We sell kitchen goods and want a table-top burr coffee grinder, cranked by hand, for homes that grind one or two servings at a time. The user fills an open bowl on top, steadies the grinder with one hand, turns the handle with the other, and empties a drawer underneath.

1. Volume: 20,000 a year.
2. Size: at most 250 mm high overall. Without the handle, it must stand within 140 by 140 mm.
3. Mass: at most 2 kg, so that it is easily lifted from a shelf.
4. Capacity: two servings of 12 g. Allow 70 cm³ in the bowl for the beans and 70 cm³ in the drawer for the grounds.
5. Effort: at most 20 N at the hand in steady grinding, and 30 N in short peaks.
6. Hand room: the handle's arm passes at least 10 mm above the bowl's rim all the way round.
7. Grind: the gap between the cutting edges at the outlet can be set from 0.2 mm or less to at least 0.9 mm. One step changes it by no more than 0.05 mm. The setting is made without tools and doesn't drift in use.
8. Abuse: a bean or stone may jam it. It must then take a 47 N push at the handle, sideways or down, without damage.
9. Drawer: it comes right out with a pull of less than 5 N. The grounds should land in it and not on the worktop.
10. Care: it is used dry indoors, touches roasted coffee, and is brushed clean, never washed. An ordinary screwdriver must be enough to reach the cutting teeth for a thorough clean.

It stands on a worktop and connects to nothing else.

---

## What the hand and the beans ask for

Grinding with a burr about 32 mm across takes an estimated 1.3 N m, with peaks of 2.2 N m. A 65 mm crank would need 20 N and 34 N, which fails the peak limit. An 88 mm crank needs 1.3 / 0.088 = 15 N and 2.2 / 0.088 = 25 N.

The worst load is the jam: 47 N × 88 mm = 4.1 N m through the whole drive. The same 47 N pressed down on the knob tips the shaft with an equal moment.

The hard requirement is the grind. A 0.2 mm gap must stay even round the burr, and a step may change it by only 0.05 mm.

## Bowl, burrs and drawer on one axis

Beans fall from the bowl through the burrs into the drawer, so the parts stack: base 10 mm, box 77, top board 10, bowl 69. Crank and knob bring the height to 220 mm.

| Choice | Taken | Set aside | Why it loses |
|---|---|---|---|
| Box | Beech | Cast iron, 4 mm walls | Walls 116 cm³ and two boards 115 cm³, × 7.2 g/cm³ = 1.66 kg; with the 0.32 kg bowl, next to nothing of the 2 kg is left for burrs, bearings and crank |
| Burrs | Cone in ring, 20° taper | Flat pair | Gap equals travel, so a 0.907 mm thread needs 19 notches for 0.05 mm steps |
| Shaft support | Bearings above and below the cone | One long bearing above | Even with all 28 mm of spare height added, 0.06 mm of play lets the cone wander 0.08 mm |
| What sets the gap | Metal on metal | Clamping through the top board | 10 mm of beech moves about 0.12 mm for 4% moisture, a whole notch |

## Keeping the cone central

The shaft's 7.94 mm journal runs in an 8 mm bore in an iron bridge above the burrs. Between 24.6 and 27.6 mm of it is engaged, depending on the setting. Its tail runs in a plastic bush, carried by a strap under the burrs. The bush is close to the outlet, so the shaft's running play there is about 0.03 mm each way. The cone's own fit on the shaft can add as much again.

Two M4 bolts clamp strap, ring burr and bridge together. The ring's 37.94 mm spigot enters a 38 mm register in the bridge. The strap's holes are 5 mm, so it can centre on the shaft before the bolts are tightened.

The bowl must not carry this clamp. A silicone cushion lies between it and the bridge. Its 3.7 mm floor is squeezed to 3 mm when the bridge meets the ring, which holds the bowl down without metal on ceramic.

## Setting the grind in notches

The cone is pinned to the shaft, and the shaft hangs from a notched nut resting on the bridge's tube. Turning the nut lifts or lowers the cone. A spring keeps the slack out: it is 24 mm long when free and never longer than 17 mm in place.

A 1/4-28 thread and eight notches give 0.907 / 8 = 0.113 mm of travel, or 0.113 × tan 20° = 0.041 mm of gap. A 1/4-20 thread would give 0.058 mm and fail. The full 3 mm of travel opens the gap by 1.09 mm.

A locking tab sits on the shaft's square with its leg in a notch, so nut and shaft turn as one. A knurled cap nut clamps tab and crank. To change the grind, the user takes these off by hand and turns the nut.

## A crank that clears the rim

A flat arm would pass only 7 mm over the rim at the coarsest setting, so the arm steps up by 8 mm. It is 12.5 × 2.5 mm steel. At the edge of the cap nut, 47 N × 83 mm / 13 mm³ = 300 MPa, well within hardened C45, which yields at about 490 MPa.

The shaft's 4.1 mm square sees about 4,100 / (0.208 × 4.1³) = 286 MPa in a jam. That calls for hardened and tempered alloy steel, which yields in shear at about 520 MPa. A push down also rocks the crank on the shaft's 5.75 mm shoulder, which pulls and bends the M4 stud. That sum is still to be done; if the stud fails it, stud and shoulder must grow.

## Catching the grounds

The drawer is 51 × 79 × 23 mm inside, or 93 cm³. Runners fill the space beside it and guide it, with lips over its sides to stop it tipping. Their tops slope at 50° to shed stray grounds inwards.

## Making 20,000 a year

This volume pays for stamping dies, moulds and casting tools, and for routing the wood in fixtures.

| Pieces | Material | Process and what it asks |
|---|---|---|
| Boards, walls, drawer front | Beech, stained and varnished | Routed; round ends to mortises, round corners in the opening |
| Runners, drawer sides and back | Bare beech | Sawn from strip, then routed |
| Drawer bottom | Plywood | Sawn; loose in its grooves |
| Ring and cone burrs | Stainless steel 420 | Investment cast with their teeth, hardened; teeth must draw along the axis |
| Bridge | Cast iron | Sand cast; register, seat and bore cut in one chucking |
| Cushion | Silicone | Moulded; tapered wall |
| Strap | Stainless steel 430 | Progressive die; bush seat reamed |
| Crank, locking tab | Steel C45 | Progressive dies, hardened, plated; bend radii |
| Adjusting nut | Steel DC01 | Blanked, tapped, plated |
| Shaft | Alloy steel 42CrMo4 | Turned, square milled, journal ground |
| Cap nut | Free-cutting steel 11SMnPb30 | Turned, knurled, tapped |
| Knob; its pin | Beech; steel C10C | Turned; cold headed and peened |
| Drawer pull | Zinc | Die cast, tapped |
| Spring | Stainless steel 304 | Coiled |

The glazed bowl is bought to size from a pottery. The bush, cross pin, washers, screws and bolts are standard.

## Assembly from below

1. Glue walls and runners together, and screw on the base without glue.
2. Screw the ring burr under the loose top board. Set bowl, cushion and bridge above it.
3. Pin the cone to the shaft, add spring and shim, and pass the shaft up through the bridge.
4. Fit strap and bush, and start the bolts. Add thrust washer and nut, draw the burrs together to centre the strap, and tighten.
5. Glue the top to the walls. Fit tab, crank with knob, and cap nut.
6. Screw the pull to the drawer front, glue up the drawer round its loose bottom and slide it in.

## Check against the brief

| Need | Verdict |
|---|---|
| 1. 20,000 a year | Processes chosen for it; not costed |
| 2. Size | Met: 221.6 mm high at the finest setting; 124.5 × 120 mm over the drawer pull |
| 3. Mass | About 1.4 kg by estimate; to be weighed |
| 4. Capacity | Met: drawer 93 cm³; bowl about 150 cm³ in its upper band alone |
| 5. Effort | 15 N, peaks 25 N, on an estimated torque; to be tested |
| 6. Hand room | Met: 15.1 mm at the coarsest setting |
| 7. Grind | Met by the sizes: 0 to 1.09 mm in steps of 0.041 mm, locked, no tools; evenness of the cast teeth to be tested. Their size tolerance may take at most 0.19 mm from the coarse end, which must be settled with the foundry |
| 8. Jam | Crank and square hold on paper, but the stud isn't shown to; a push down also rocks the crank on a narrow shoulder, so to be worked out before release and tested |
| 9. Drawer | Comes right out; sliding friction is under 1 N; pull and scatter to be tested |
| 10. Care | Met for reach: cap nut, crank, tab and adjusting nut come off by hand; four base screws and two bolts then free the strap, and the cone comes out below with the shaft. Fitness for touching coffee isn't shown: varnish, plywood, blackening, plating, bush, cushion and glaze need their suppliers' food-contact declarations |

The trade-offs I accept:

- The bowl holds more than the drawer, so an overfilled bowl overfills the drawer.
- Close fits, not seals, keep the grounds in.
- The bridge and shaft are blackened iron and steel in the bean path. They suit dry use and would rust if washed.
- Cleaning the teeth thoroughly means taking off the base. The ring's own two screws then still lie behind the runners' lips, so replacing a worn ring is awkward.
- The nut has no coarse stop. The cone lands on the bush, and the nut can run on up the thread.
- The cone needs a chill to cast sound, and the ring's wall may be slightly porous inside. First castings should be cut open.

design.py (build123d, millimetres) builds the pieces and their assembly, and ends with product, the parts list, where each made piece names the folder of its shop programs. Its other words: bodies: what moves as one, the first standing still; joins: how the copies of a body hold; joints: a tree, each at 0 in the pose drawn; after: joints that move first; holds_by: the pair that keeps a setting, or hand, or load; flexible: thin and springy; stops: copies that meet at the end of a range; followers: pushed along until they touch; springs: their two ends; order: each copy with the way it comes from, and how far; show: about six seconds of the product at work; comes_out: pulls right out; yearly: how many are made in a year; spec: the ratings, loads, sizes and flows of such a product.

FILE: design.py
"""Hand-crank coffee mill: a ceramic hopper and conical burrs on a wooden box with a drawer."""
from math import cos, radians, sin, tan

from build123d import *


# Box
BOARD, BOARD_T = 120, 10
COVE_R, COVE_OUT, COVE_DEPTH = 10, 1.5, 4.5  # edge moulding; its centre lies outside the edge
BOX, BOX_H, CORNER_R = 98, 77, 4
WALL_T, REBATE = 8, 4
TENON_T, TENON_H = 4, 4.5
GLUE_PLAY = 0.2
MORTISE_W, MORTISE_DEPTH = TENON_T + GLUE_PLAY, 5
INSIDE = BOX - 2 * WALL_T
SIDE_L = INSIDE + 2 * REBATE
MORTISE_PITCH = INSIDE + TENON_T
SEAT_D = 40
BOLT_PITCH, BOLT_HOLE, BOLT_L = 52, 4.5, 30  # ISO 273 holes for M4
SCREW_PITCH, SCREW_PILOT, PILOT_DEPTH = 58, 2.1, 7.5  # wood screws 3 x 10
BASE_SCREW_PITCH, BASE_HOLE, BASE_SINK, BASE_PILOT, BASE_PILOT_L = 54, 2.8, 5.6, 1.8, 17  # wood screws 2.5 x 25
HEAD_SUNK = 0.3  # keeps their heads off the table

# Drawer
FRONT_W, FRONT_H, FRONT_T, FRONT_BEVEL = 70, 34, 6, 2.5
DRAWER_L, DRAWER_W, DRAWER_H, DRAWER_T, DRAWER_PLAY = 89, 61, 30, 5, 0.5
BOTTOM_T, BOTTOM_PLAY, GROOVE_AT, GROOVE_DEPTH = 3, 0.4, 4, 2
GROOVE_W = BOTTOM_T + BOTTOM_PLAY
DRAWER_LIP = DRAWER_T - GROOVE_DEPTH
END_W = DRAWER_W - 2 * DRAWER_LIP
HEADROOM, OPENING_R = 0.8, 1.5
OPENING_W, OPENING_H = DRAWER_W + 2 * DRAWER_PLAY, DRAWER_H + HEADROOM
SIDE_BEVEL = 1  # clears the opening's round corners
RUNNER_BACK, RUNNER_W, RUNNER_LIP, CHUTE_ANGLE = 0.2, 16, 2, 50  # set back from the opening, so that nothing catches
RUNNER_L, RUNNER_T, RUNNER_H = INSIDE - GLUE_PLAY, (INSIDE - OPENING_W) / 2 - RUNNER_BACK, OPENING_H + RUNNER_BACK
RUNNER = [(0, 0), (RUNNER_T, 0), (RUNNER_T, RUNNER_H), (RUNNER_W, RUNNER_H), (RUNNER_W, RUNNER_H + RUNNER_LIP),
          (0, RUNNER_H + RUNNER_LIP + RUNNER_W * tan(radians(CHUTE_ANGLE)))]
PULL = [(0, 0), (2.8, 0), (3, 5.5, 1.5), (5.9, 6.2, 0.5), (6, 7.2), (5.9, 8.4, 0.6), (3, 8.6), (1.5, 9.5, 3), (0, 9.5)]
BEADS, BEAD_D, BEAD_CIRCLE, BEAD_Z = 10, 2, 8.6, 8.1
PULL_THREAD, PULL_THREAD_L, PULL_DRILL, PULL_DRILL_L = 3, 6.8, 2.5, 7.6  # M3
PULL_HOLE, PULL_RECESS_D, PULL_RECESS = 3.4, 8, 1.5

# Hopper, from the foot up the outside and down the inside
LEDGE_T, THROAT_D, WELL_D = 5, 58, 69  # the well for the bridge
HOPPER = [(THROAT_D / 2, 0), (49.5, 0, 3), (49.5, 7.5, 4), (45, 8), (44.5, 12, 3), (41, 12.5), (40.5, 15, 2), (37.5, 17.5, 2),
          (47.5, 35, 55), (50.5, 62, 3), (57, 63.5, 2), (57, 67.5, 2.5), (52, 69, 8), (46, 69, 2.5), (46, 64.5, 2), (47, 63, 2),
          (44, 39, 30), (WELL_D / 2, 28.5, 3), (WELL_D / 2, LEDGE_T, 0.5), (THROAT_D / 2, LEDGE_T)]
CUSHION_SQUEEZE, CUSHION_TAPER, CUSHION_RISE = 0.7, 0.5, 2  # its wall is slack at the foot and tight at the top

# Burrs; a row of teeth is (height, tip radius, root radius, turn)
OUTLET_R, TAPER, TOOTH_LAND = 16, 20, 0.15  # the land is a share of the pitch
CONE_H, CONE_FINE_H, CONE_TEETH, CONE_ROOT = 27, 10, 24, 0.75
CONE_INSET = CONE_FINE_H * tan(radians(TAPER))
CONE_ROWS = [(0, OUTLET_R, 15.5, 0), (CONE_FINE_H / 2, OUTLET_R - CONE_INSET / 2, 13.2, -3.5),
             (CONE_FINE_H, OUTLET_R - CONE_INSET, 11, -7), (CONE_H, 10, 9.5, -10)]
GULLETS, GULLET_R, GULLET_AT, GULLET_WAY = 6, 5, 10.8, (0.38, 0.13, -1)
HUB_D, HUB_H, HUB_BLEND = 24, 6, 1
RING_D, RING_H, RING_FINE_H, RING_TEETH, RING_ROOT = 39, 25, 7, 30, 0.35
RING_WAIST_R = OUTLET_R - RING_FINE_H * tan(radians(TAPER))
RING_ROWS = [(0, OUTLET_R, 16.4, 0), (RING_FINE_H, RING_WAIST_R, 14.7, 0), (RING_H, 14.5, 15, 0)]
FLUTES, FLUTE_R, FLUTE_AT, FLUTE_TURN, FLUTE_WAY = 10, 4, 13, 7, (-0.21, 0, -1)
FLANGE_D, FLANGE_ROOT, EAR_W, EAR_T, EAR_BLEND, EAR_HOLE, EAR_SINK, EAR_SUNK = 41, 0.5, 14, 4, 4, 3.4, 8, 1
REGISTER_D, REGISTER_H, REGISTER_PLAY, SPIGOT_H, LEAD_IN = 38, 3, 0.06, 3.5, 0.5
DROP, COARSEST = 1.5, 3  # how far the cone hangs below burr contact: as set, and at most

# Bearing bridge, which is bolted down on the ring burr's top face
TUBE_FOOT, TUBE_TOP, BEARING_D = 20, 50.5, 8
DISH_D, DISH_H = 65, 17
DISH = [(32, DISH_H), (15, 6), (0, 6)]  # its upper face, steep enough for beans to slide
TUBE_ROOT_D, TUBE_TOP_D = 16, 12
ARMS = [(4, 58, 8), (38, 9, 6)]  # height, span, thickness
VAULT = [(0, 0), (17.5, 0), (16.5, 10, 6), (9.5, 18.5, 2), (0, 18.5)]  # the room under the arms
ARM_FILLET, SHIM_SEAT_D = 2, 16
BOLT_THREAD, BOLT_THREAD_L, BOLT_DRILL, BOLT_DRILL_L = 4, 8.4, 3.3, 9.6  # M4, blind from below

# Lower bearing: a strap under the burrs, on the same bolts; its wide holes let it centre on the shaft
STRAP_L, STRAP_W, STRAP_T, STRAP_BEND_R, STRAP_INSIDE, STRAP_HOLE = 64, 16, 1.5, 1.5, 35, 5
BUSH_D, BUSH_L, BUSH_FLANGE_D, BUSH_FLANGE_T = 10, 5.5, 15, 1
STRAP_DEPTH = COARSEST + HUB_H + BUSH_FLANGE_T  # at the coarsest setting the cone lands on the bush

# Shaft and adjuster
THREAD, PITCH, TAP_DRILL = 6.35, 0.907, 5.5
BEARING_PLAY, SHAFT_CHAMFER, JOURNAL_LEAD, THREAD_LEAD, RUN_OUT, TAIL_L = 0.06, 0.5, 1.4, 0.3, 1.5, 9
DRIVE_HOLE, DRIVE_CORNER, DRIVE_PLAY, DRIVE_D, DRIVE_L = 4.2, 0.5, 0.1, 5.2, 4.5  # a plain square over which the nut passes
SQUARE, JOURNAL_D = DRIVE_HOLE - DRIVE_PLAY, BEARING_D - BEARING_PLAY
STUD, STUD_PITCH, STUD_DRILL, STUD_L = 4, 0.7, 3.3, 6  # M4 for the cap nut
CROSS_PIN_D, CROSS_PIN_L, CROSS_PIN_WALL, CROSS_PIN_SLOT = 2.5, 22, 0.5, 0.3  # ISO 8752
SPRING_D, SPRING_WIRE, SPRING_COILS, SPRING_FREE = 11, 0.9, 5, 24
SHIM_T, THRUST_T, M3_WASHER_T = 1, 1.6, 0.5
NUT_D, NUT_T, NOTCHES, NUT_NOTCH_W, NUT_ROOT_R, NUT_CORNER = 25, 3, 8, 4, 10.5, 0.6
TAB_D, TAB_T, TAB_BEND_R, TAB_GAP = 20, 1.5, 2.5, 13
LEG_AT, LEG_W, LEG_L = 11, 3.5, 17
CAP_D, CAP_H, KNURL_FROM, KNURL_TO, KNURLS, KNURL_DEPTH = 12, 12, 7.4, 10, 40, 0.25
CAP = [(0, 0), (4.8, 0), (4.8, 0.6), (4, 2, 2), (4, 3.6), (4.3, 3.9), (4.3, 5.7, 1), (CAP_D / 2, KNURL_FROM),
       (CAP_D / 2, KNURL_TO), (3.2, CAP_H, 8), (0, CAP_H)]
CAP_RECESS_D, CAP_RECESS, CAP_THREAD_L, CAP_DRILL_L = 5.5, 2, 8.6, 9.8  # the recess clears the square

# Crank and knob
CRANK_R, CRANK_W, CRANK_T, CRANK_HUB_D, CRANK_BLEND = 88, 12.5, 2.5, 16, 30
BOW_R, KNOB_ANGLE, FLATS_ANGLE = 140, -8, 25  # angles from the line of the step
STEP_AT, STEP_H, STEP_ANGLE, CRANK_BEND_R = 18, 8, 35, 4
STEP_END = STEP_AT + STEP_H / tan(radians(STEP_ANGLE))
CRANK_POSE = 102
KNOB_D, KNOB_H = 21.5, 35
KNOB = [(0, 0), (7, 0), (7, 3.5, 1), (5.4, 6, 5), (5.4, 13, 10), (KNOB_D / 2, 21, 14), (KNOB_D / 2, 32.5, 8),
        (5, KNOB_H), (0, KNOB_H)]
KNOB_BORE, KNOB_RECESS_D, KNOB_RECESS = 6.5, 9, 3
PIN_D, PIN_L, PIN_HEAD_D, PIN_HEAD_H, PIN_EDGE = 6, 32.5, 8.5, 2, 0.5
RIVET_D, RIVET_HOLE, RIVET_HEAD_D, RIVET_HEAD_H = 4.4, 4.5, 6.5, 1.2

# Heights above the table
TOP_Z = BOARD_T + BOX_H
HOPPER_Z = TOP_Z + BOARD_T
CUSHION_Z = HOPPER_Z + LEDGE_T
RING_Z = TOP_Z - EAR_T
BRIDGE_Z = RING_Z + RING_H - REGISTER_H
BUSH_Z = RING_Z - STRAP_DEPTH
CONE_Z = RING_Z - DROP
SHAFT_Z = CONE_Z - HUB_H - TAIL_L
CROSS_PIN_Z = CONE_Z - HUB_H / 2
SPRING_Z = CONE_Z + CONE_H
SHIM_Z = BRIDGE_Z + TUBE_FOOT - SHIM_T
THRUST_Z = BRIDGE_Z + TUBE_TOP
NUT_Z = THRUST_Z + THRUST_T
TAB_Z = NUT_Z + NUT_T + TAB_GAP
CRANK_Z = TAB_Z + TAB_T
CAP_Z = CRANK_Z + CRANK_T
KNOB_Z = CAP_Z + STEP_H

# Along the shaft, from its lower end
JOURNAL_END = THRUST_Z - COARSEST - SHAFT_Z
DRIVE_FROM = TAB_Z - SHAFT_Z
STUD_FROM = DRIVE_FROM + DRIVE_L
SHAFT_L = STUD_FROM + STUD_L
SPRING_L = SHIM_Z - SPRING_Z

UP = (Align.CENTER, Align.CENTER, Align.MIN)
DOWN = (Align.CENTER, Align.CENTER, Align.MAX)
PANEL = (Align.CENTER, Align.MIN, Align.MIN)


def polar(radius, angle):
    return radius * cos(radians(angle)), radius * sin(radians(angle))


def outline(corners):
    """A face through corners (x, y), rounded where they are (x, y, radius)."""
    with BuildSketch() as face:
        Polygon(*[corner[:2] for corner in corners], align=None)
        for x, y, *radius in corners:
            if radius:
                fillet(face.vertices().sort_by_distance((x, y, 0))[0], *radius)
    return face.sketch


def turned(corners):
    """A half section, revolved about z."""
    with BuildPart() as body:
        with BuildSketch(Plane.XZ):
            add(outline(corners))
        revolve(axis=Axis.Z)
    return body.part


def toothed(rows, count, root_at):
    """A body with saw teeth; root_at is the root's place within a pitch."""
    with BuildPart() as body:
        for height, tip, root, turn in rows:
            tooth = [(tip, 0), (tip, TOOTH_LAND), (root, root_at)]
            with BuildSketch(Plane.XY.offset(height)):
                Polygon(*[polar(r, turn + (n + at) * 360 / count) for n in range(count) for r, at in tooth], align=None)
        loft(ruled=True)
    return body.part


def gullet(height, at, radius, way, length):
    """A round groove that slants down from a burr's top face and runs out."""
    with BuildPart() as groove:
        with BuildSketch(Plane.XY.offset(height)), Locations((at, 0)):
            Circle(radius)
        extrude(amount=length, dir=Vector(way).normalized())
    return groove.part


def tapped_hole(thread, thread_l, drill, drill_l):
    """A blind tapped hole that rises from z = 0 and ends in the drill's point."""
    point = drill / 2 / tan(radians(70))
    return turned([(0, 0), (thread / 2, 0), (thread / 2, thread_l), (drill / 2, thread_l), (drill / 2, drill_l), (0, drill_l + point)])


def square_hole(angle=0):
    with BuildSketch() as hole:
        RectangleRounded(DRIVE_HOLE, DRIVE_HOLE, DRIVE_CORNER, rotation=angle)
    return hole.sketch


def moulded_board():
    with BuildPart() as board:
        Box(BOARD, BOARD, BOARD_T, align=UP)
        with Locations((0, 0, BOARD_T - COVE_DEPTH + COVE_R)), PolarLocations(BOARD / 2 + COVE_OUT, 4):
            Cylinder(COVE_R, 2 * BOARD, rotation=(90, 0, 0), mode=Mode.SUBTRACT)
    return board.part


def make_base():
    with BuildPart() as base:
        add(moulded_board())
        with Locations(Rot(0, 180, 0)), GridLocations(BASE_SCREW_PITCH, BOX - WALL_T, 2, 2):
            CounterSinkHole(BASE_HOLE / 2, BASE_SINK / 2, counter_sink_angle=90)
    return base.part


def make_top_board():
    with BuildPart() as board:
        add(moulded_board())
        with BuildSketch(), GridLocations(0, MORTISE_PITCH, 1, 2):
            SlotCenterToCenter(SIDE_L, MORTISE_W)
        extrude(amount=MORTISE_DEPTH, mode=Mode.SUBTRACT)
        Hole(SEAT_D / 2)
        with GridLocations(BOLT_PITCH, 0, 2, 1):
            Hole(BOLT_HOLE / 2)
        with GridLocations(0, SCREW_PITCH, 1, 2):
            Cylinder(SCREW_PILOT / 2, PILOT_DEPTH, align=UP, mode=Mode.SUBTRACT)
    return board.part


def make_side_wall():
    with BuildPart() as wall:
        Box(SIDE_L, BOX_H, WALL_T, align=UP)
        with Locations((0, BOX_H / 2)):
            Box(SIDE_L, TENON_H, TENON_T, align=PANEL)
        with Locations(Location((0, -BOX_H / 2, WALL_T / 2), (-90, 0, 0))), GridLocations(BASE_SCREW_PITCH, 0, 2, 1):
            Cylinder(BASE_PILOT / 2, BASE_PILOT_L, align=UP, mode=Mode.SUBTRACT)
    return wall.part


def make_back_wall():
    with BuildPart() as wall:
        Box(BOX, BOX_H, WALL_T, align=UP)
        fillet(wall.edges().filter_by(Axis.Y).group_by(Axis.Z)[-1], CORNER_R)
        with GridLocations(BOX - WALL_T, 0, 2, 1):
            Box(WALL_T, BOX_H, REBATE, align=UP, mode=Mode.SUBTRACT)
    return wall.part


def make_front_wall():
    with BuildPart() as wall:
        add(make_back_wall())
        with Locations((0, -BOX_H / 2)):
            Box(OPENING_W, OPENING_H, WALL_T, align=PANEL, mode=Mode.SUBTRACT)
        fillet(wall.edges().filter_by(Axis.Z).group_by(Axis.Y)[1], OPENING_R)
    return wall.part


def make_drawer_runner():
    """Fills the room beside the drawer, guides it, and sheds the grounds into it."""
    with BuildPart() as runner:
        with BuildSketch(Plane.YZ):
            Polygon(*RUNNER, align=None)
        extrude(amount=RUNNER_L / 2, both=True)
    return runner.part


def grooved_board(length):
    with BuildPart() as board:
        Box(length, DRAWER_H, DRAWER_T, align=PANEL)
        with Locations((0, GROOVE_AT, DRAWER_LIP)):
            Box(length, GROOVE_W, GROOVE_DEPTH, align=PANEL, mode=Mode.SUBTRACT)
    return board.part


def make_drawer_back():
    return grooved_board(END_W)


def make_drawer_side():
    with BuildPart() as side:
        add(grooved_board(DRAWER_L))
        chamfer(side.edges().group_by(Axis.Z)[0].sort_by(Axis.Y)[-1], SIDE_BEVEL)
        with Locations((0, 0, DRAWER_LIP)), GridLocations(DRAWER_L - DRAWER_T, 0, 2, 1):
            Box(DRAWER_T, DRAWER_H, GROOVE_DEPTH, align=PANEL, mode=Mode.SUBTRACT)
    return side.part


def make_drawer_front():
    with BuildPart() as front:
        Box(FRONT_W, FRONT_H, FRONT_T, align=PANEL)
        chamfer(front.edges().group_by(Axis.Z)[0], FRONT_BEVEL)
        with Locations((0, 0, FRONT_T)):
            add(grooved_board(END_W))
        with Locations((0, FRONT_H / 2, FRONT_T + DRAWER_T)):
            CounterBoreHole(PULL_HOLE / 2, PULL_RECESS_D / 2, PULL_RECESS)
    return front.part


def make_drawer_bottom():
    with BuildPart() as bottom:
        Box(DRAWER_L - 2 * DRAWER_LIP - 2 * BOTTOM_PLAY, END_W - 2 * BOTTOM_PLAY, BOTTOM_T, align=UP)
    return bottom.part


def make_drawer_pull(tapped=True):
    with BuildPart() as pull:
        add(turned(PULL))
        with Locations((0, 0, BEAD_Z)), PolarLocations(BEAD_CIRCLE / 2, BEADS, 180 / BEADS):
            Sphere(BEAD_D / 2, rotation=(0, 90, 0))
        if tapped:
            add(tapped_hole(PULL_THREAD, PULL_THREAD_L, PULL_DRILL, PULL_DRILL_L), mode=Mode.SUBTRACT)
    return pull.part


def make_hopper():
    """Slip cast, glazed and fired by a pottery."""
    return turned(HOPPER)


def make_cushion():
    """A soft cup round the bridge: its floor holds the hopper down, and its wall centres it and shuts the gap."""
    gap, dish, well = BRIDGE_Z - CUSHION_Z, DISH_D / 2, WELL_D / 2
    floor, top = gap + CUSHION_SQUEEZE, gap + DISH_H
    return turned([(THROAT_D / 2, 0), (well - CUSHION_TAPER, 0), (well + CUSHION_TAPER, top + CUSHION_RISE), (dish, top),
                   (dish, floor), (THROAT_D / 2, floor)])


def bridge_body(rim, stock=0):
    """Dish, arms and tube before coring; rim is the dish's outer face, and stock lengthens the tube."""
    with BuildPart() as body:
        for height, span, thickness in ARMS:
            with BuildSketch(Plane.XY.offset(height)):
                SlotOverall(span, thickness, rotation=90)
        loft()
        add(turned([(0, -stock), *rim, *DISH]))
        fillet(body.edges(Select.NEW), ARM_FILLET)
        Cone(TUBE_ROOT_D / 2, TUBE_TOP_D / 2, TUBE_TOP + stock, align=UP)
        fillet(body.edges(Select.NEW).filter_by(lambda edge: edge.center().Z > TUBE_FOOT / 2), ARM_FILLET)
    return body.part


def make_bridge():
    with BuildPart() as bridge:
        add(bridge_body([(DISH_D / 2 - LEAD_IN, 0), (DISH_D / 2, LEAD_IN), (DISH_D / 2, DISH_H)]))
        add(turned(VAULT), mode=Mode.SUBTRACT)
        Cylinder(REGISTER_D / 2, REGISTER_H, align=UP, mode=Mode.SUBTRACT)
        Cylinder(SHIM_SEAT_D / 2, TUBE_FOOT, align=UP, mode=Mode.SUBTRACT)
        Hole(BEARING_D / 2)
        hole = tapped_hole(BOLT_THREAD, BOLT_THREAD_L, BOLT_DRILL, BOLT_DRILL_L)
        with GridLocations(BOLT_PITCH, 0, 2, 1):
            add(hole, mode=Mode.SUBTRACT)
    return bridge.part


def make_strap():
    inside, outside, end = STRAP_INSIDE / 2, STRAP_INSIDE / 2 + STRAP_T, STRAP_L / 2
    inner, outer, ear = STRAP_BEND_R, STRAP_BEND_R + STRAP_T, STRAP_DEPTH - STRAP_T
    with BuildPart() as strap:
        with BuildSketch(Plane.XZ):
            add(outline([(0, -STRAP_T), (outside, -STRAP_T, outer), (outside, ear, inner), (end, ear), (end, STRAP_DEPTH),
                         (inside, STRAP_DEPTH, outer), (inside, 0, inner), (0, 0)]))
            mirror(about=Plane.YZ)
        extrude(amount=STRAP_W, both=True)
        with BuildSketch():
            SlotOverall(STRAP_L, STRAP_W)
        extrude(amount=STRAP_DEPTH, both=True, mode=Mode.INTERSECT)
        Hole(BUSH_D / 2)
        with GridLocations(BOLT_PITCH, 0, 2, 1):
            Hole(STRAP_HOLE / 2)
    return strap.part


# Sand-cast iron would not hold the burrs' gap, so they are investment cast in hardening stainless
def make_ring_burr(stock=0):
    spigot, top, lead = (REGISTER_D - REGISTER_PLAY) / 2 + stock, RING_H + stock, LEAD_IN + 2 * stock
    with BuildPart() as ring:
        with BuildSketch() as flange:
            Circle(FLANGE_D / 2)
            SlotCenterToCenter(BOLT_PITCH, EAR_W)
            SlotCenterToCenter(SCREW_PITCH, EAR_W, rotation=90)
            fillet(flange.vertices().filter_by(lambda corner: Vector(corner).length < FLANGE_D / 2 + 1), EAR_BLEND)
        extrude(amount=EAR_T)
        Cylinder(RING_D / 2, RING_H - SPIGOT_H, align=UP)
        fillet(ring.faces().filter_by(Plane.XY).sort_by(Axis.Z)[1].inner_wires()[0].edges(), FLANGE_ROOT)
        Cylinder(spigot, top, align=UP)
        chamfer(ring.edges().sort_by(Axis.Z)[-1], lead)
        with GridLocations(BOLT_PITCH, 0, 2, 1):
            Hole(BOLT_HOLE / 2)
        with Locations(Rot(0, 180, 0)), GridLocations(0, SCREW_PITCH, 1, 2):
            CounterSinkHole(EAR_HOLE / 2, EAR_SINK / 2, counter_sink_angle=90)
        add(toothed([*RING_ROWS[:-1], (top, *RING_ROWS[-1][1:])], RING_TEETH, RING_ROOT), mode=Mode.SUBTRACT)
        flute = gullet(top, FLUTE_AT, FLUTE_R, FLUTE_WAY, RING_H)
        with PolarLocations(0, FLUTES, FLUTE_TURN):
            add(flute, mode=Mode.SUBTRACT)
    return ring.part


def make_cone_burr(bored=True):
    with BuildPart() as cone:
        add(toothed(CONE_ROWS, CONE_TEETH, CONE_ROOT))
        groove = gullet(CONE_H, GULLET_AT, GULLET_R, GULLET_WAY, CONE_H)
        with PolarLocations(0, GULLETS):
            add(groove, mode=Mode.SUBTRACT)
        Cylinder(HUB_D / 2, HUB_H, align=DOWN)
        fillet(cone.edges().filter_by(GeomType.CIRCLE).group_by(Axis.Z)[1], HUB_BLEND)
        if bored:
            Hole(BEARING_D / 2)
            with Locations(Location((0, 0, CROSS_PIN_Z - CONE_Z), (0, 90, 0))):
                Hole(CROSS_PIN_D / 2)
    return cone.part

def shaft_section():
    journal, thread, drive, stud, c = JOURNAL_D / 2, THREAD / 2, DRIVE_D / 2, STUD / 2, SHAFT_CHAMFER
    return [(0, 0), (journal - c, 0), (journal, c), (journal, JOURNAL_END - JOURNAL_LEAD), (thread, JOURNAL_END),
            (thread, DRIVE_FROM - THREAD_LEAD), (thread - THREAD_LEAD, DRIVE_FROM), (drive, DRIVE_FROM), (drive, STUD_FROM),
            (stud, STUD_FROM), (stud, SHAFT_L - c), (stud - c, SHAFT_L), (0, SHAFT_L)]


def make_shaft():
    with BuildPart() as shaft:
        add(turned(shaft_section()))
        with Locations((0, 0, DRIVE_FROM)), PolarLocations((SQUARE + THREAD) / 2, 4):
            Box(THREAD, THREAD, DRIVE_L, align=UP, mode=Mode.SUBTRACT)
        with Locations(Location((0, 0, CROSS_PIN_Z - SHAFT_Z), (0, 90, 0))):
            Hole(CROSS_PIN_D / 2)
    return shaft.part


def nut_outline():
    with BuildSketch() as disc:
        Circle(NUT_D / 2)
        with PolarLocations(NUT_ROOT_R, NOTCHES):
            Rectangle(NUT_D, NUT_NOTCH_W, align=(Align.MIN, Align.CENTER), mode=Mode.SUBTRACT)
        fillet(disc.vertices(), NUT_CORNER)
    return disc.sketch


def make_adjusting_nut():
    with BuildPart() as nut:
        extrude(nut_outline(), NUT_T)
        Hole(THREAD / 2)
    return nut.part


def make_locking_tab():
    outside = LEG_AT + TAB_T
    with BuildPart() as tab:
        Cylinder(TAB_D / 2, TAB_T, align=UP)
        split(bisect_by=Plane.YZ.offset(LEG_AT - TAB_BEND_R), keep=Keep.BOTTOM)
        with BuildSketch(Plane.XZ):
            add(outline([(0, 0), (LEG_AT, 0, TAB_BEND_R), (LEG_AT, -LEG_L), (outside, -LEG_L),
                         (outside, TAB_T, TAB_BEND_R + TAB_T), (0, TAB_T)]))
        extrude(amount=LEG_W / 2, both=True)
        extrude(square_hole(), TAB_T, mode=Mode.SUBTRACT)
    return tab.part


def crank_plan():
    with BuildSketch() as plan:
        with BuildLine(mode=Mode.PRIVATE):
            bow = RadiusArc((0, 0), polar(CRANK_R, KNOB_ANGLE), BOW_R)
        SlotArc(bow, CRANK_W)
        Circle(CRANK_HUB_D / 2)
        fillet(plan.vertices().filter_by_position(Axis.X, 0, CRANK_HUB_D / 2), CRANK_BLEND)
    return plan.sketch


def make_crank():
    inner, outer, lean = CRANK_BEND_R, CRANK_BEND_R + CRANK_T, CRANK_T * tan(radians(STEP_ANGLE / 2))
    start, end, top = -CRANK_HUB_D, CRANK_R + CRANK_W, STEP_H + CRANK_T
    with BuildPart() as crank:
        with BuildSketch(Plane.XZ):
            add(outline([(start, 0), (STEP_AT, 0, outer), (STEP_END, STEP_H, inner), (end, STEP_H), (end, top),
                         (STEP_END - lean, top, outer), (STEP_AT - lean, CRANK_T, inner), (start, CRANK_T)]))
        extrude(amount=CRANK_R, both=True)
        extrude(crank_plan(), top, mode=Mode.INTERSECT)
        extrude(square_hole(FLATS_ANGLE), CRANK_T, mode=Mode.SUBTRACT)
        with Locations(polar(CRANK_R, KNOB_ANGLE)):
            Hole(RIVET_HOLE / 2)
    return crank.part


def make_cap_nut():
    with BuildPart() as cap:
        add(turned(CAP))
        with BuildSketch(), PolarLocations(CAP_D / 2, KNURLS, 180 / KNURLS):
            RegularPolygon(KNURL_DEPTH, 4)
        extrude(amount=CAP_H, mode=Mode.SUBTRACT)
        add(tapped_hole(STUD, CAP_THREAD_L, STUD_DRILL, CAP_DRILL_L), mode=Mode.SUBTRACT)
        Cylinder(CAP_RECESS_D / 2, CAP_RECESS, align=UP, mode=Mode.SUBTRACT)
    return cap.part


def make_knob():
    with BuildPart() as knob:
        add(turned(KNOB))
        with Locations((0, 0, KNOB_H)):
            CounterBoreHole(KNOB_BORE / 2, KNOB_RECESS_D / 2, KNOB_RECESS)
    return knob.part


def pin_section(tail):
    rivet, shank, head, top = RIVET_D / 2, PIN_D / 2, PIN_HEAD_D / 2, PIN_L + PIN_HEAD_H
    return [(0, -tail), (rivet, -tail), (rivet, 0), (shank, 0), (shank, PIN_L), (head, PIN_L), (head, top, PIN_EDGE), (0, top)]


def make_knob_pin():
    with BuildPart() as pin:
        add(turned(pin_section(CRANK_T)))
        with Locations((0, 0, -CRANK_T)):
            Cylinder(RIVET_HEAD_D / 2, RIVET_HEAD_H, align=DOWN)
    return pin.part


def make_washer(bore, outside, thickness):
    with BuildPart() as washer:
        Cylinder(outside / 2, thickness, align=UP)
        Hole(bore / 2)
    return washer.part


def make_spring():
    return make_washer(SPRING_D - 2 * SPRING_WIRE, SPRING_D, SPRING_L)


def make_pan_screw(d, length, head_d, head_h):
    return turned([(0, -length), (d / 2, -length), (d / 2, 0), (head_d / 2, 0), (head_d / 2, head_h, head_h / 2), (0, head_h)])


def make_wood_screw(d, length):
    return turned([(0, -length), (d / 2, 1.2 * d - length), (d / 2, -d / 2), (d, 0), (0, 0)])


def make_bush():
    with BuildPart() as bush:
        Cylinder(BUSH_FLANGE_D / 2, BUSH_FLANGE_T, align=UP)
        Cylinder(BUSH_D / 2, BUSH_L - BUSH_FLANGE_T, align=DOWN)
        Hole(BEARING_D / 2)
    return bush.part


def make_cross_pin():
    with BuildPart() as pin:
        add(make_washer(CROSS_PIN_D - 2 * CROSS_PIN_WALL, CROSS_PIN_D, CROSS_PIN_L))
        Box(CROSS_PIN_SLOT, CROSS_PIN_D, CROSS_PIN_L, align=PANEL, mode=Mode.SUBTRACT)
    return pin.part


KNOB_AT = (*polar(CRANK_R, CRANK_POSE + KNOB_ANGLE), KNOB_Z)
SHAFT_POSE = CRANK_POSE + FLATS_ANGLE - 180
LIFT = SHAFT_L - DRIVE_FROM + LEG_L  # cap nut, crank and tab come off to set the grind
CAP_OFF = 360 * LIFT / STUD_PITCH

if __name__ == "__main__":
    upright, flipped, keyed = Rot(90, 0, 0), Rot(180, 0, 0), Rot(0, 0, SHAFT_POSE)
    wall = Pos(0, -INSIDE / 2, BOARD_T + BOX_H / 2) * upright
    drawer = Pos((BOX - DRAWER_L) / 2, 0, BOARD_T)
    pull = Pos(BOX / 2 + FRONT_T, 0, BOARD_T + FRONT_H / 2) * Rot(0, 90, 0)
    pull_recess = pull * Pos(0, 0, PULL_RECESS - FRONT_T - DRAWER_T) * flipped
    bolts, screws = GridLocations(BOLT_PITCH, 0, 2, 1).locations, GridLocations(0, SCREW_PITCH, 1, 2).locations
    corners = GridLocations(BASE_SCREW_PITCH, BOX - WALL_T, 2, 2).locations
    assembly = Compound(children=[
        Pos(0, 0, 0) * make_base(),  # Base-1
        *[at * Pos(0, 0, HEAD_SUNK) * flipped * make_wood_screw(2.5, 25) for at in corners],  # Base screw
        *[Rot(0, 0, a) * wall * make_side_wall() for a in (0, 180)],  # Side wall
        Rot(0, 0, 90) * wall * make_front_wall(),  # Front wall-1
        Rot(0, 0, -90) * wall * make_back_wall(),  # Back wall-1
        *[Rot(0, 0, a) * Pos(0, -INSIDE / 2, BOARD_T) * make_drawer_runner() for a in (0, 180)],  # Drawer runner
        Pos(0, 0, TOP_Z) * make_top_board(),  # Top board-1
        drawer * Rot(0, 0, -90) * Pos(0, DRAWER_L / 2 + FRONT_T) * upright * make_drawer_front(),  # Drawer front-1
        *[drawer * Rot(0, 0, a) * Pos(0, DRAWER_W / 2) * upright * make_drawer_side() for a in (0, 180)],  # Drawer side
        drawer * Rot(0, 0, 90) * Pos(0, DRAWER_L / 2) * upright * make_drawer_back(),  # Drawer back-1
        drawer * Pos(0, 0, GROOVE_AT) * make_drawer_bottom(),  # Drawer bottom-1
        pull * make_drawer_pull(),  # Drawer pull-1
        pull_recess * make_washer(3.2, 7, M3_WASHER_T),  # Pull washer-1
        pull_recess * Pos(0, 0, M3_WASHER_T) * make_pan_screw(3, 16, 5.6, 2.4),  # Pull screw-1
        Pos(0, 0, RING_Z) * make_ring_burr(),  # Ring burr-1
        *[at * Pos(0, 0, RING_Z + EAR_SUNK) * flipped * make_wood_screw(3, 10) for at in screws],  # Ring screw
        Pos(0, 0, HOPPER_Z) * make_hopper(),  # Hopper-1
        Pos(0, 0, CUSHION_Z) * make_cushion(),  # Cushion-1
        Pos(0, 0, BRIDGE_Z) * make_bridge(),  # Bridge-1
        Pos(0, 0, BUSH_Z) * make_strap(),  # Strap-1
        Pos(0, 0, BUSH_Z) * make_bush(),  # Bush-1
        *[at * Pos(0, 0, RING_Z - STRAP_T) * flipped * make_pan_screw(BOLT_THREAD, BOLT_L, 8, 3.1) for at in bolts],  # Hopper bolt
        Pos(0, 0, SHAFT_Z) * keyed * make_shaft(),  # Shaft-1
        Pos(0, 0, CONE_Z) * keyed * make_cone_burr(),  # Cone burr-1
        keyed * Pos(-CROSS_PIN_L / 2, 0, CROSS_PIN_Z) * Rot(0, 90, 0) * make_cross_pin(),  # Cross pin-1
        Pos(0, 0, SPRING_Z) * make_spring(),  # Spring-1
        Pos(0, 0, SHIM_Z) * make_washer(8, 14, SHIM_T),  # Shim-1
        Pos(0, 0, THRUST_Z) * make_washer(7.1, 12.7, THRUST_T),  # Thrust washer-1
        Pos(0, 0, NUT_Z) * keyed * make_adjusting_nut(),  # Adjusting nut-1
        Pos(0, 0, TAB_Z) * keyed * make_locking_tab(),  # Locking tab-1
        Pos(0, 0, CRANK_Z) * Rot(0, 0, CRANK_POSE) * make_crank(),  # Crank-1
        Pos(0, 0, CAP_Z) * make_cap_nut(),  # Cap nut-1
        Pos(KNOB_AT) * make_knob(),  # Knob-1
        Pos(KNOB_AT) * make_knob_pin(),  # Knob pin-1
    ])


def made(name, material, finish, **more):
    return {name: {"folder": name.lower().replace(" ", "_"), "material": material, "finish": finish, **more}}


def thread(male, d, pitch, start, end):
    return [{"male": male, "d": d, "pitch": pitch, "from": [0, 0, start], "to": [0, 0, end]}]


def put(way, travel, *copies):
    return {"put": copies, "from": way, "travel": travel}


ABOVE, BELOW, RIGHT, LEFT, FAR, NEAR = [0, 0, 1], [0, 0, -1], [1, 0, 0], [-1, 0, 0], [0, 1, 0], [0, -1, 0]
STAIN, DARK_STAIN = "cherry", "rosewood"  # beech stained to these colours and varnished
DARK, ANTIQUE = "blackened steel", "#55504a nickel"
STAINLESS = {"material": "stainless steel 304", "finish": "stainless steel"}  # fasteners that touch the coffee

product = {
    "name": "Hand-crank coffee mill",
    "yearly": 20000,
    "pieces": {
        **made("Base", "beech", STAIN),
        **made("Side wall", "beech", STAIN),
        **made("Front wall", "beech", STAIN),
        **made("Back wall", "beech", STAIN),
        **made("Top board", "beech", STAIN),
        **made("Drawer runner", "beech", "beech"),
        **made("Drawer front", "beech", STAIN),
        **made("Drawer side", "beech", "beech"),
        **made("Drawer back", "beech", "beech"),
        **made("Drawer bottom", "plywood", "plywood"),
        **made("Drawer pull", "zinc", ANTIQUE),
        **made("Ring burr", "stainless steel 420", "stainless steel"),
        **made("Cone burr", "stainless steel 420", "stainless steel"),
        **made("Cushion", "silicone", "white rubber"),
        **made("Bridge", "cast iron", DARK),
        **made("Strap", "stainless steel 430", "stainless steel"),
        **made("Shaft", "alloy steel 42CrMo4", DARK, threads=thread(True, THREAD, PITCH, DRIVE_FROM, JOURNAL_END + RUN_OUT)
               + thread(True, STUD, STUD_PITCH, SHAFT_L, STUD_FROM + 1.5 * STUD_PITCH)),
        **made("Spring", "stainless steel 304", "stainless steel"),
        **made("Adjusting nut", "steel DC01", "copper", threads=thread(False, THREAD, PITCH, 0, NUT_T)),
        **made("Locking tab", "steel C45", ANTIQUE),
        **made("Crank", "steel C45", "nickel"),
        **made("Cap nut", "free-cutting steel 11SMnPb30", ANTIQUE, threads=thread(False, STUD, STUD_PITCH, CAP_RECESS, CAP_THREAD_L)),
        **made("Knob", "beech", DARK_STAIN),
        **made("Knob pin", "cold-heading steel C10C", "nickel", set=True),
        "Hopper": {"bought": "glazed ceramic hopper 114 x 69, fired to size by a pottery", "material": "ceramic", "finish": "white ceramic", "grams": 320},
        "Hopper bolt": {"bought": f"ISO7045 M4x{BOLT_L} A2", **STAINLESS},
        "Bush": {"bought": "flanged plain bush 8 x 10 x 5.5, flange 15, plastic", "material": "filled pa6 with solid lubricant",
                 "finish": "dark grey plastic", "grams": 0.4},
        "Ring screw": {"bought": "WOOD 3x10"},
        "Base screw": {"bought": "WOOD 2.5x25"},
        "Pull screw": {"bought": "ISO7045 M3x16 A2", **STAINLESS},
        "Pull washer": {"bought": "ISO7089 M3 A2", **STAINLESS},
        "Cross pin": {"bought": f"slotted spring pin ISO 8752 {CROSS_PIN_D} x {CROSS_PIN_L}, stainless", "material": "stainless spring steel 301",
                      "finish": "stainless steel", "grams": 0.5, "flexible": True},
        "Shim": {"bought": "shim ring 8 x 14 x 1, stainless, DIN 988", **STAINLESS, "grams": 0.8},
        "Thrust washer": {"bought": "plain washer 1/4 inch narrow, 7.1 x 12.7 x 1.6, stainless, ASME B18.21.1", **STAINLESS, "grams": 1.1},
    },
    "bodies": {
        "box": ["Base-1"],  # with the shim and the thrust washer, which are free to turn
        "spindle": ["Shaft-1", "Cone burr-1", "Cross pin-1"],
        "adjuster": ["Adjusting nut-1"],
        "tab": ["Locking tab-1"],
        "handle": ["Crank-1", "Knob pin-1"],
        "cap": ["Cap nut-1"],
        "knob": ["Knob-1"],
        "drawer": ["Drawer front-1", "Drawer side-1", "Drawer side-2", "Drawer back-1", "Drawer bottom-1",
                   "Drawer pull-1", "Pull washer-1", "Pull screw-1"],
    },
    "joins": [
        *[[f"Side wall-{n}", other, "glue"] for n in (1, 2) for other in ("Top board-1", "Front wall-1", "Back wall-1")],
        *[[end, "Top board-1", "glue"] for end in ("Front wall-1", "Back wall-1")],
        *[[f"Drawer side-{n}", end, "glue"] for n in (1, 2) for end in ("Drawer front-1", "Drawer back-1")],
        *[[f"Drawer runner-{n}", f"Side wall-{n}", "glue"] for n in (1, 2)],
        ["Bush-1", "Strap-1", "press"],
        *[["Cross pin-1", other, "press"] for other in ("Shaft-1", "Cone burr-1")],
        ["Knob pin-1", "Crank-1", "stake"],
    ],
    "joints": [
        {"name": "crank", "type": "turn-slide", "on": "box", "moves": "spindle", "at": [0, 0, SHIM_Z], "axis": BELOW,
         "range": {"slide": [-DROP, COARSEST - DROP]}},
        # The range that grinds; at its coarse end the cone lands on the bush, and the nut runs on up the thread
        {"name": "grind", "type": "screw", "on": "spindle", "moves": "adjuster", "at": [0, 0, NUT_Z], "axis": BELOW,
         "pitch": PITCH, "range": [360 * (DROP - COARSEST) / PITCH, 360 * DROP / PITCH],
         "after": {"cap": CAP_OFF, "lift": LIFT, "unlock": LIFT}, "holds_by": ["Locking tab-1", "Adjusting nut-1"]},
        # The cap nut is free after six turns and is lifted the rest of the way
        {"name": "cap", "type": "screw", "on": "spindle", "moves": "cap", "at": [0, 0, CAP_Z], "axis": ABOVE,
         "pitch": STUD_PITCH, "range": [0, CAP_OFF], "comes_out": True},
        # In use the cap nut clamps crank and tab; a hand holds them only while they are lifted off
        {"name": "lift", "type": "slide", "on": "spindle", "moves": "handle", "at": [0, 0, CRANK_Z], "axis": ABOVE,
         "range": [0, LIFT], "after": {"cap": CAP_OFF}, "comes_out": True, "holds_by": "hand"},
        {"name": "unlock", "type": "slide", "on": "spindle", "moves": "tab", "at": [0, 0, TAB_Z], "axis": ABOVE,
         "range": [0, LIFT], "after": {"cap": CAP_OFF, "lift": LIFT}, "comes_out": True, "holds_by": "hand"},
        {"name": "knob", "type": "hinge", "on": "handle", "moves": "knob", "at": KNOB_AT, "axis": ABOVE},
        {"name": "drawer", "type": "slide", "on": "box", "moves": "drawer", "at": [BOX / 2, 0, BOARD_T], "axis": RIGHT,
         "range": [0, DRAWER_L], "comes_out": True},
    ],
    "followers": [{"joint": "crank.slide", "between": ["Adjusting nut-1", "Thrust washer-1"], "toward": 1}],
    "stops": [
        {"joint": "drawer", "at": 0, "between": ["Drawer front-1", "Front wall-1"]},
        {"joint": "lift", "at": 0, "between": ["Crank-1", "Locking tab-1"]},
        {"joint": "unlock", "at": 0, "between": ["Locking tab-1", "Shaft-1"]},
        {"joint": "crank.slide", "at": -DROP, "between": ["Cone burr-1", "Ring burr-1"]},
        {"joint": "crank.slide", "at": COARSEST - DROP, "between": ["Cone burr-1", "Bush-1"]},
    ],
    "springs": [{"copy": "Spring-1", "from": ["spindle", [0, 0, SPRING_Z]], "to": ["box", [0, 0, SHIM_Z]]}],
    "order": [
        {"put": ["Base-1"]},
        put(ABOVE, 20, "Side wall-1", "Side wall-2"),
        put(ABOVE, 80, "Drawer runner-1", "Drawer runner-2"),
        put(RIGHT, 30, "Front wall-1"),
        put(LEFT, 30, "Back wall-1"),
        put(BELOW, 30, *[f"Base screw-{n}" for n in (1, 2, 3, 4)]),  # no glue: the base comes off to reach the works
        {"group": "spindle", "steps": [
            {"put": ["Shaft-1"]},
            put(BELOW, 40, "Cone burr-1"),
            put([*polar(1, SHAFT_POSE), 0], 30, "Cross pin-1"),
            put(ABOVE, 90, "Spring-1"),
            put(ABOVE, 70, "Shim-1")]},
        {"group": "strap", "steps": [{"put": ["Strap-1"]}, put(ABOVE, 20, "Bush-1")]},
        {"group": "works", "steps": [
            {"put": ["Top board-1"]},
            put(BELOW, 30, "Ring burr-1"),
            put(BELOW, 20, "Ring screw-1", "Ring screw-2"),
            put(ABOVE, 30, "Hopper-1"),
            put(ABOVE, 70, "Cushion-1"),
            put(ABOVE, 70, "Bridge-1"),
            put(BELOW, 120, "@spindle"),
            put(BELOW, 30, "@strap"),
            put(BELOW, 40, "Hopper bolt-1", "Hopper bolt-2"),
            put(ABOVE, 40, "Thrust washer-1"),
            put(ABOVE, 40, "Adjusting nut-1")]},
        put(ABOVE, 40, "@works"),
        put(ABOVE, 40, "Locking tab-1"),
        {"group": "crank", "steps": [{"put": ["Crank-1"]}, put(ABOVE, 20, "Knob-1"), put(ABOVE, 50, "Knob pin-1")]},
        put(ABOVE, 20, "@crank"),
        put(ABOVE, 20, "Cap nut-1"),
        {"group": "drawer", "steps": [
            {"put": ["Drawer front-1"]},
            put(RIGHT, 20, "Drawer pull-1"),
            put(LEFT, 20, "Pull washer-1"),
            put(LEFT, 30, "Pull screw-1"),
            put(FAR, 20, "Drawer side-1"),
            put(LEFT, 90, "Drawer bottom-1"),
            put(LEFT, 20, "Drawer back-1"),
            put(NEAR, 20, "Drawer side-2")]},
        put(RIGHT, 110, "@drawer"),
    ],
    "show": [
        {"move": {"crank.turn": 1080, "knob": 1080}, "seconds": 4, "steady": True},
        {"move": {"drawer": 55}, "seconds": 1.2},
        {"move": {"drawer": 0}, "seconds": 1},
    ],
    "spec": {
        "size": [123, None, 225],
        # A hand's full force on a jammed mill; grinding takes 15 to 25 N
        "loads": [{"joint": "crank.turn", "newton_metres": 4.1},
                  *[{"on": "Knob-1", "newtons": 47, "way": way} for way in (RIGHT, BELOW)]],
    },
}
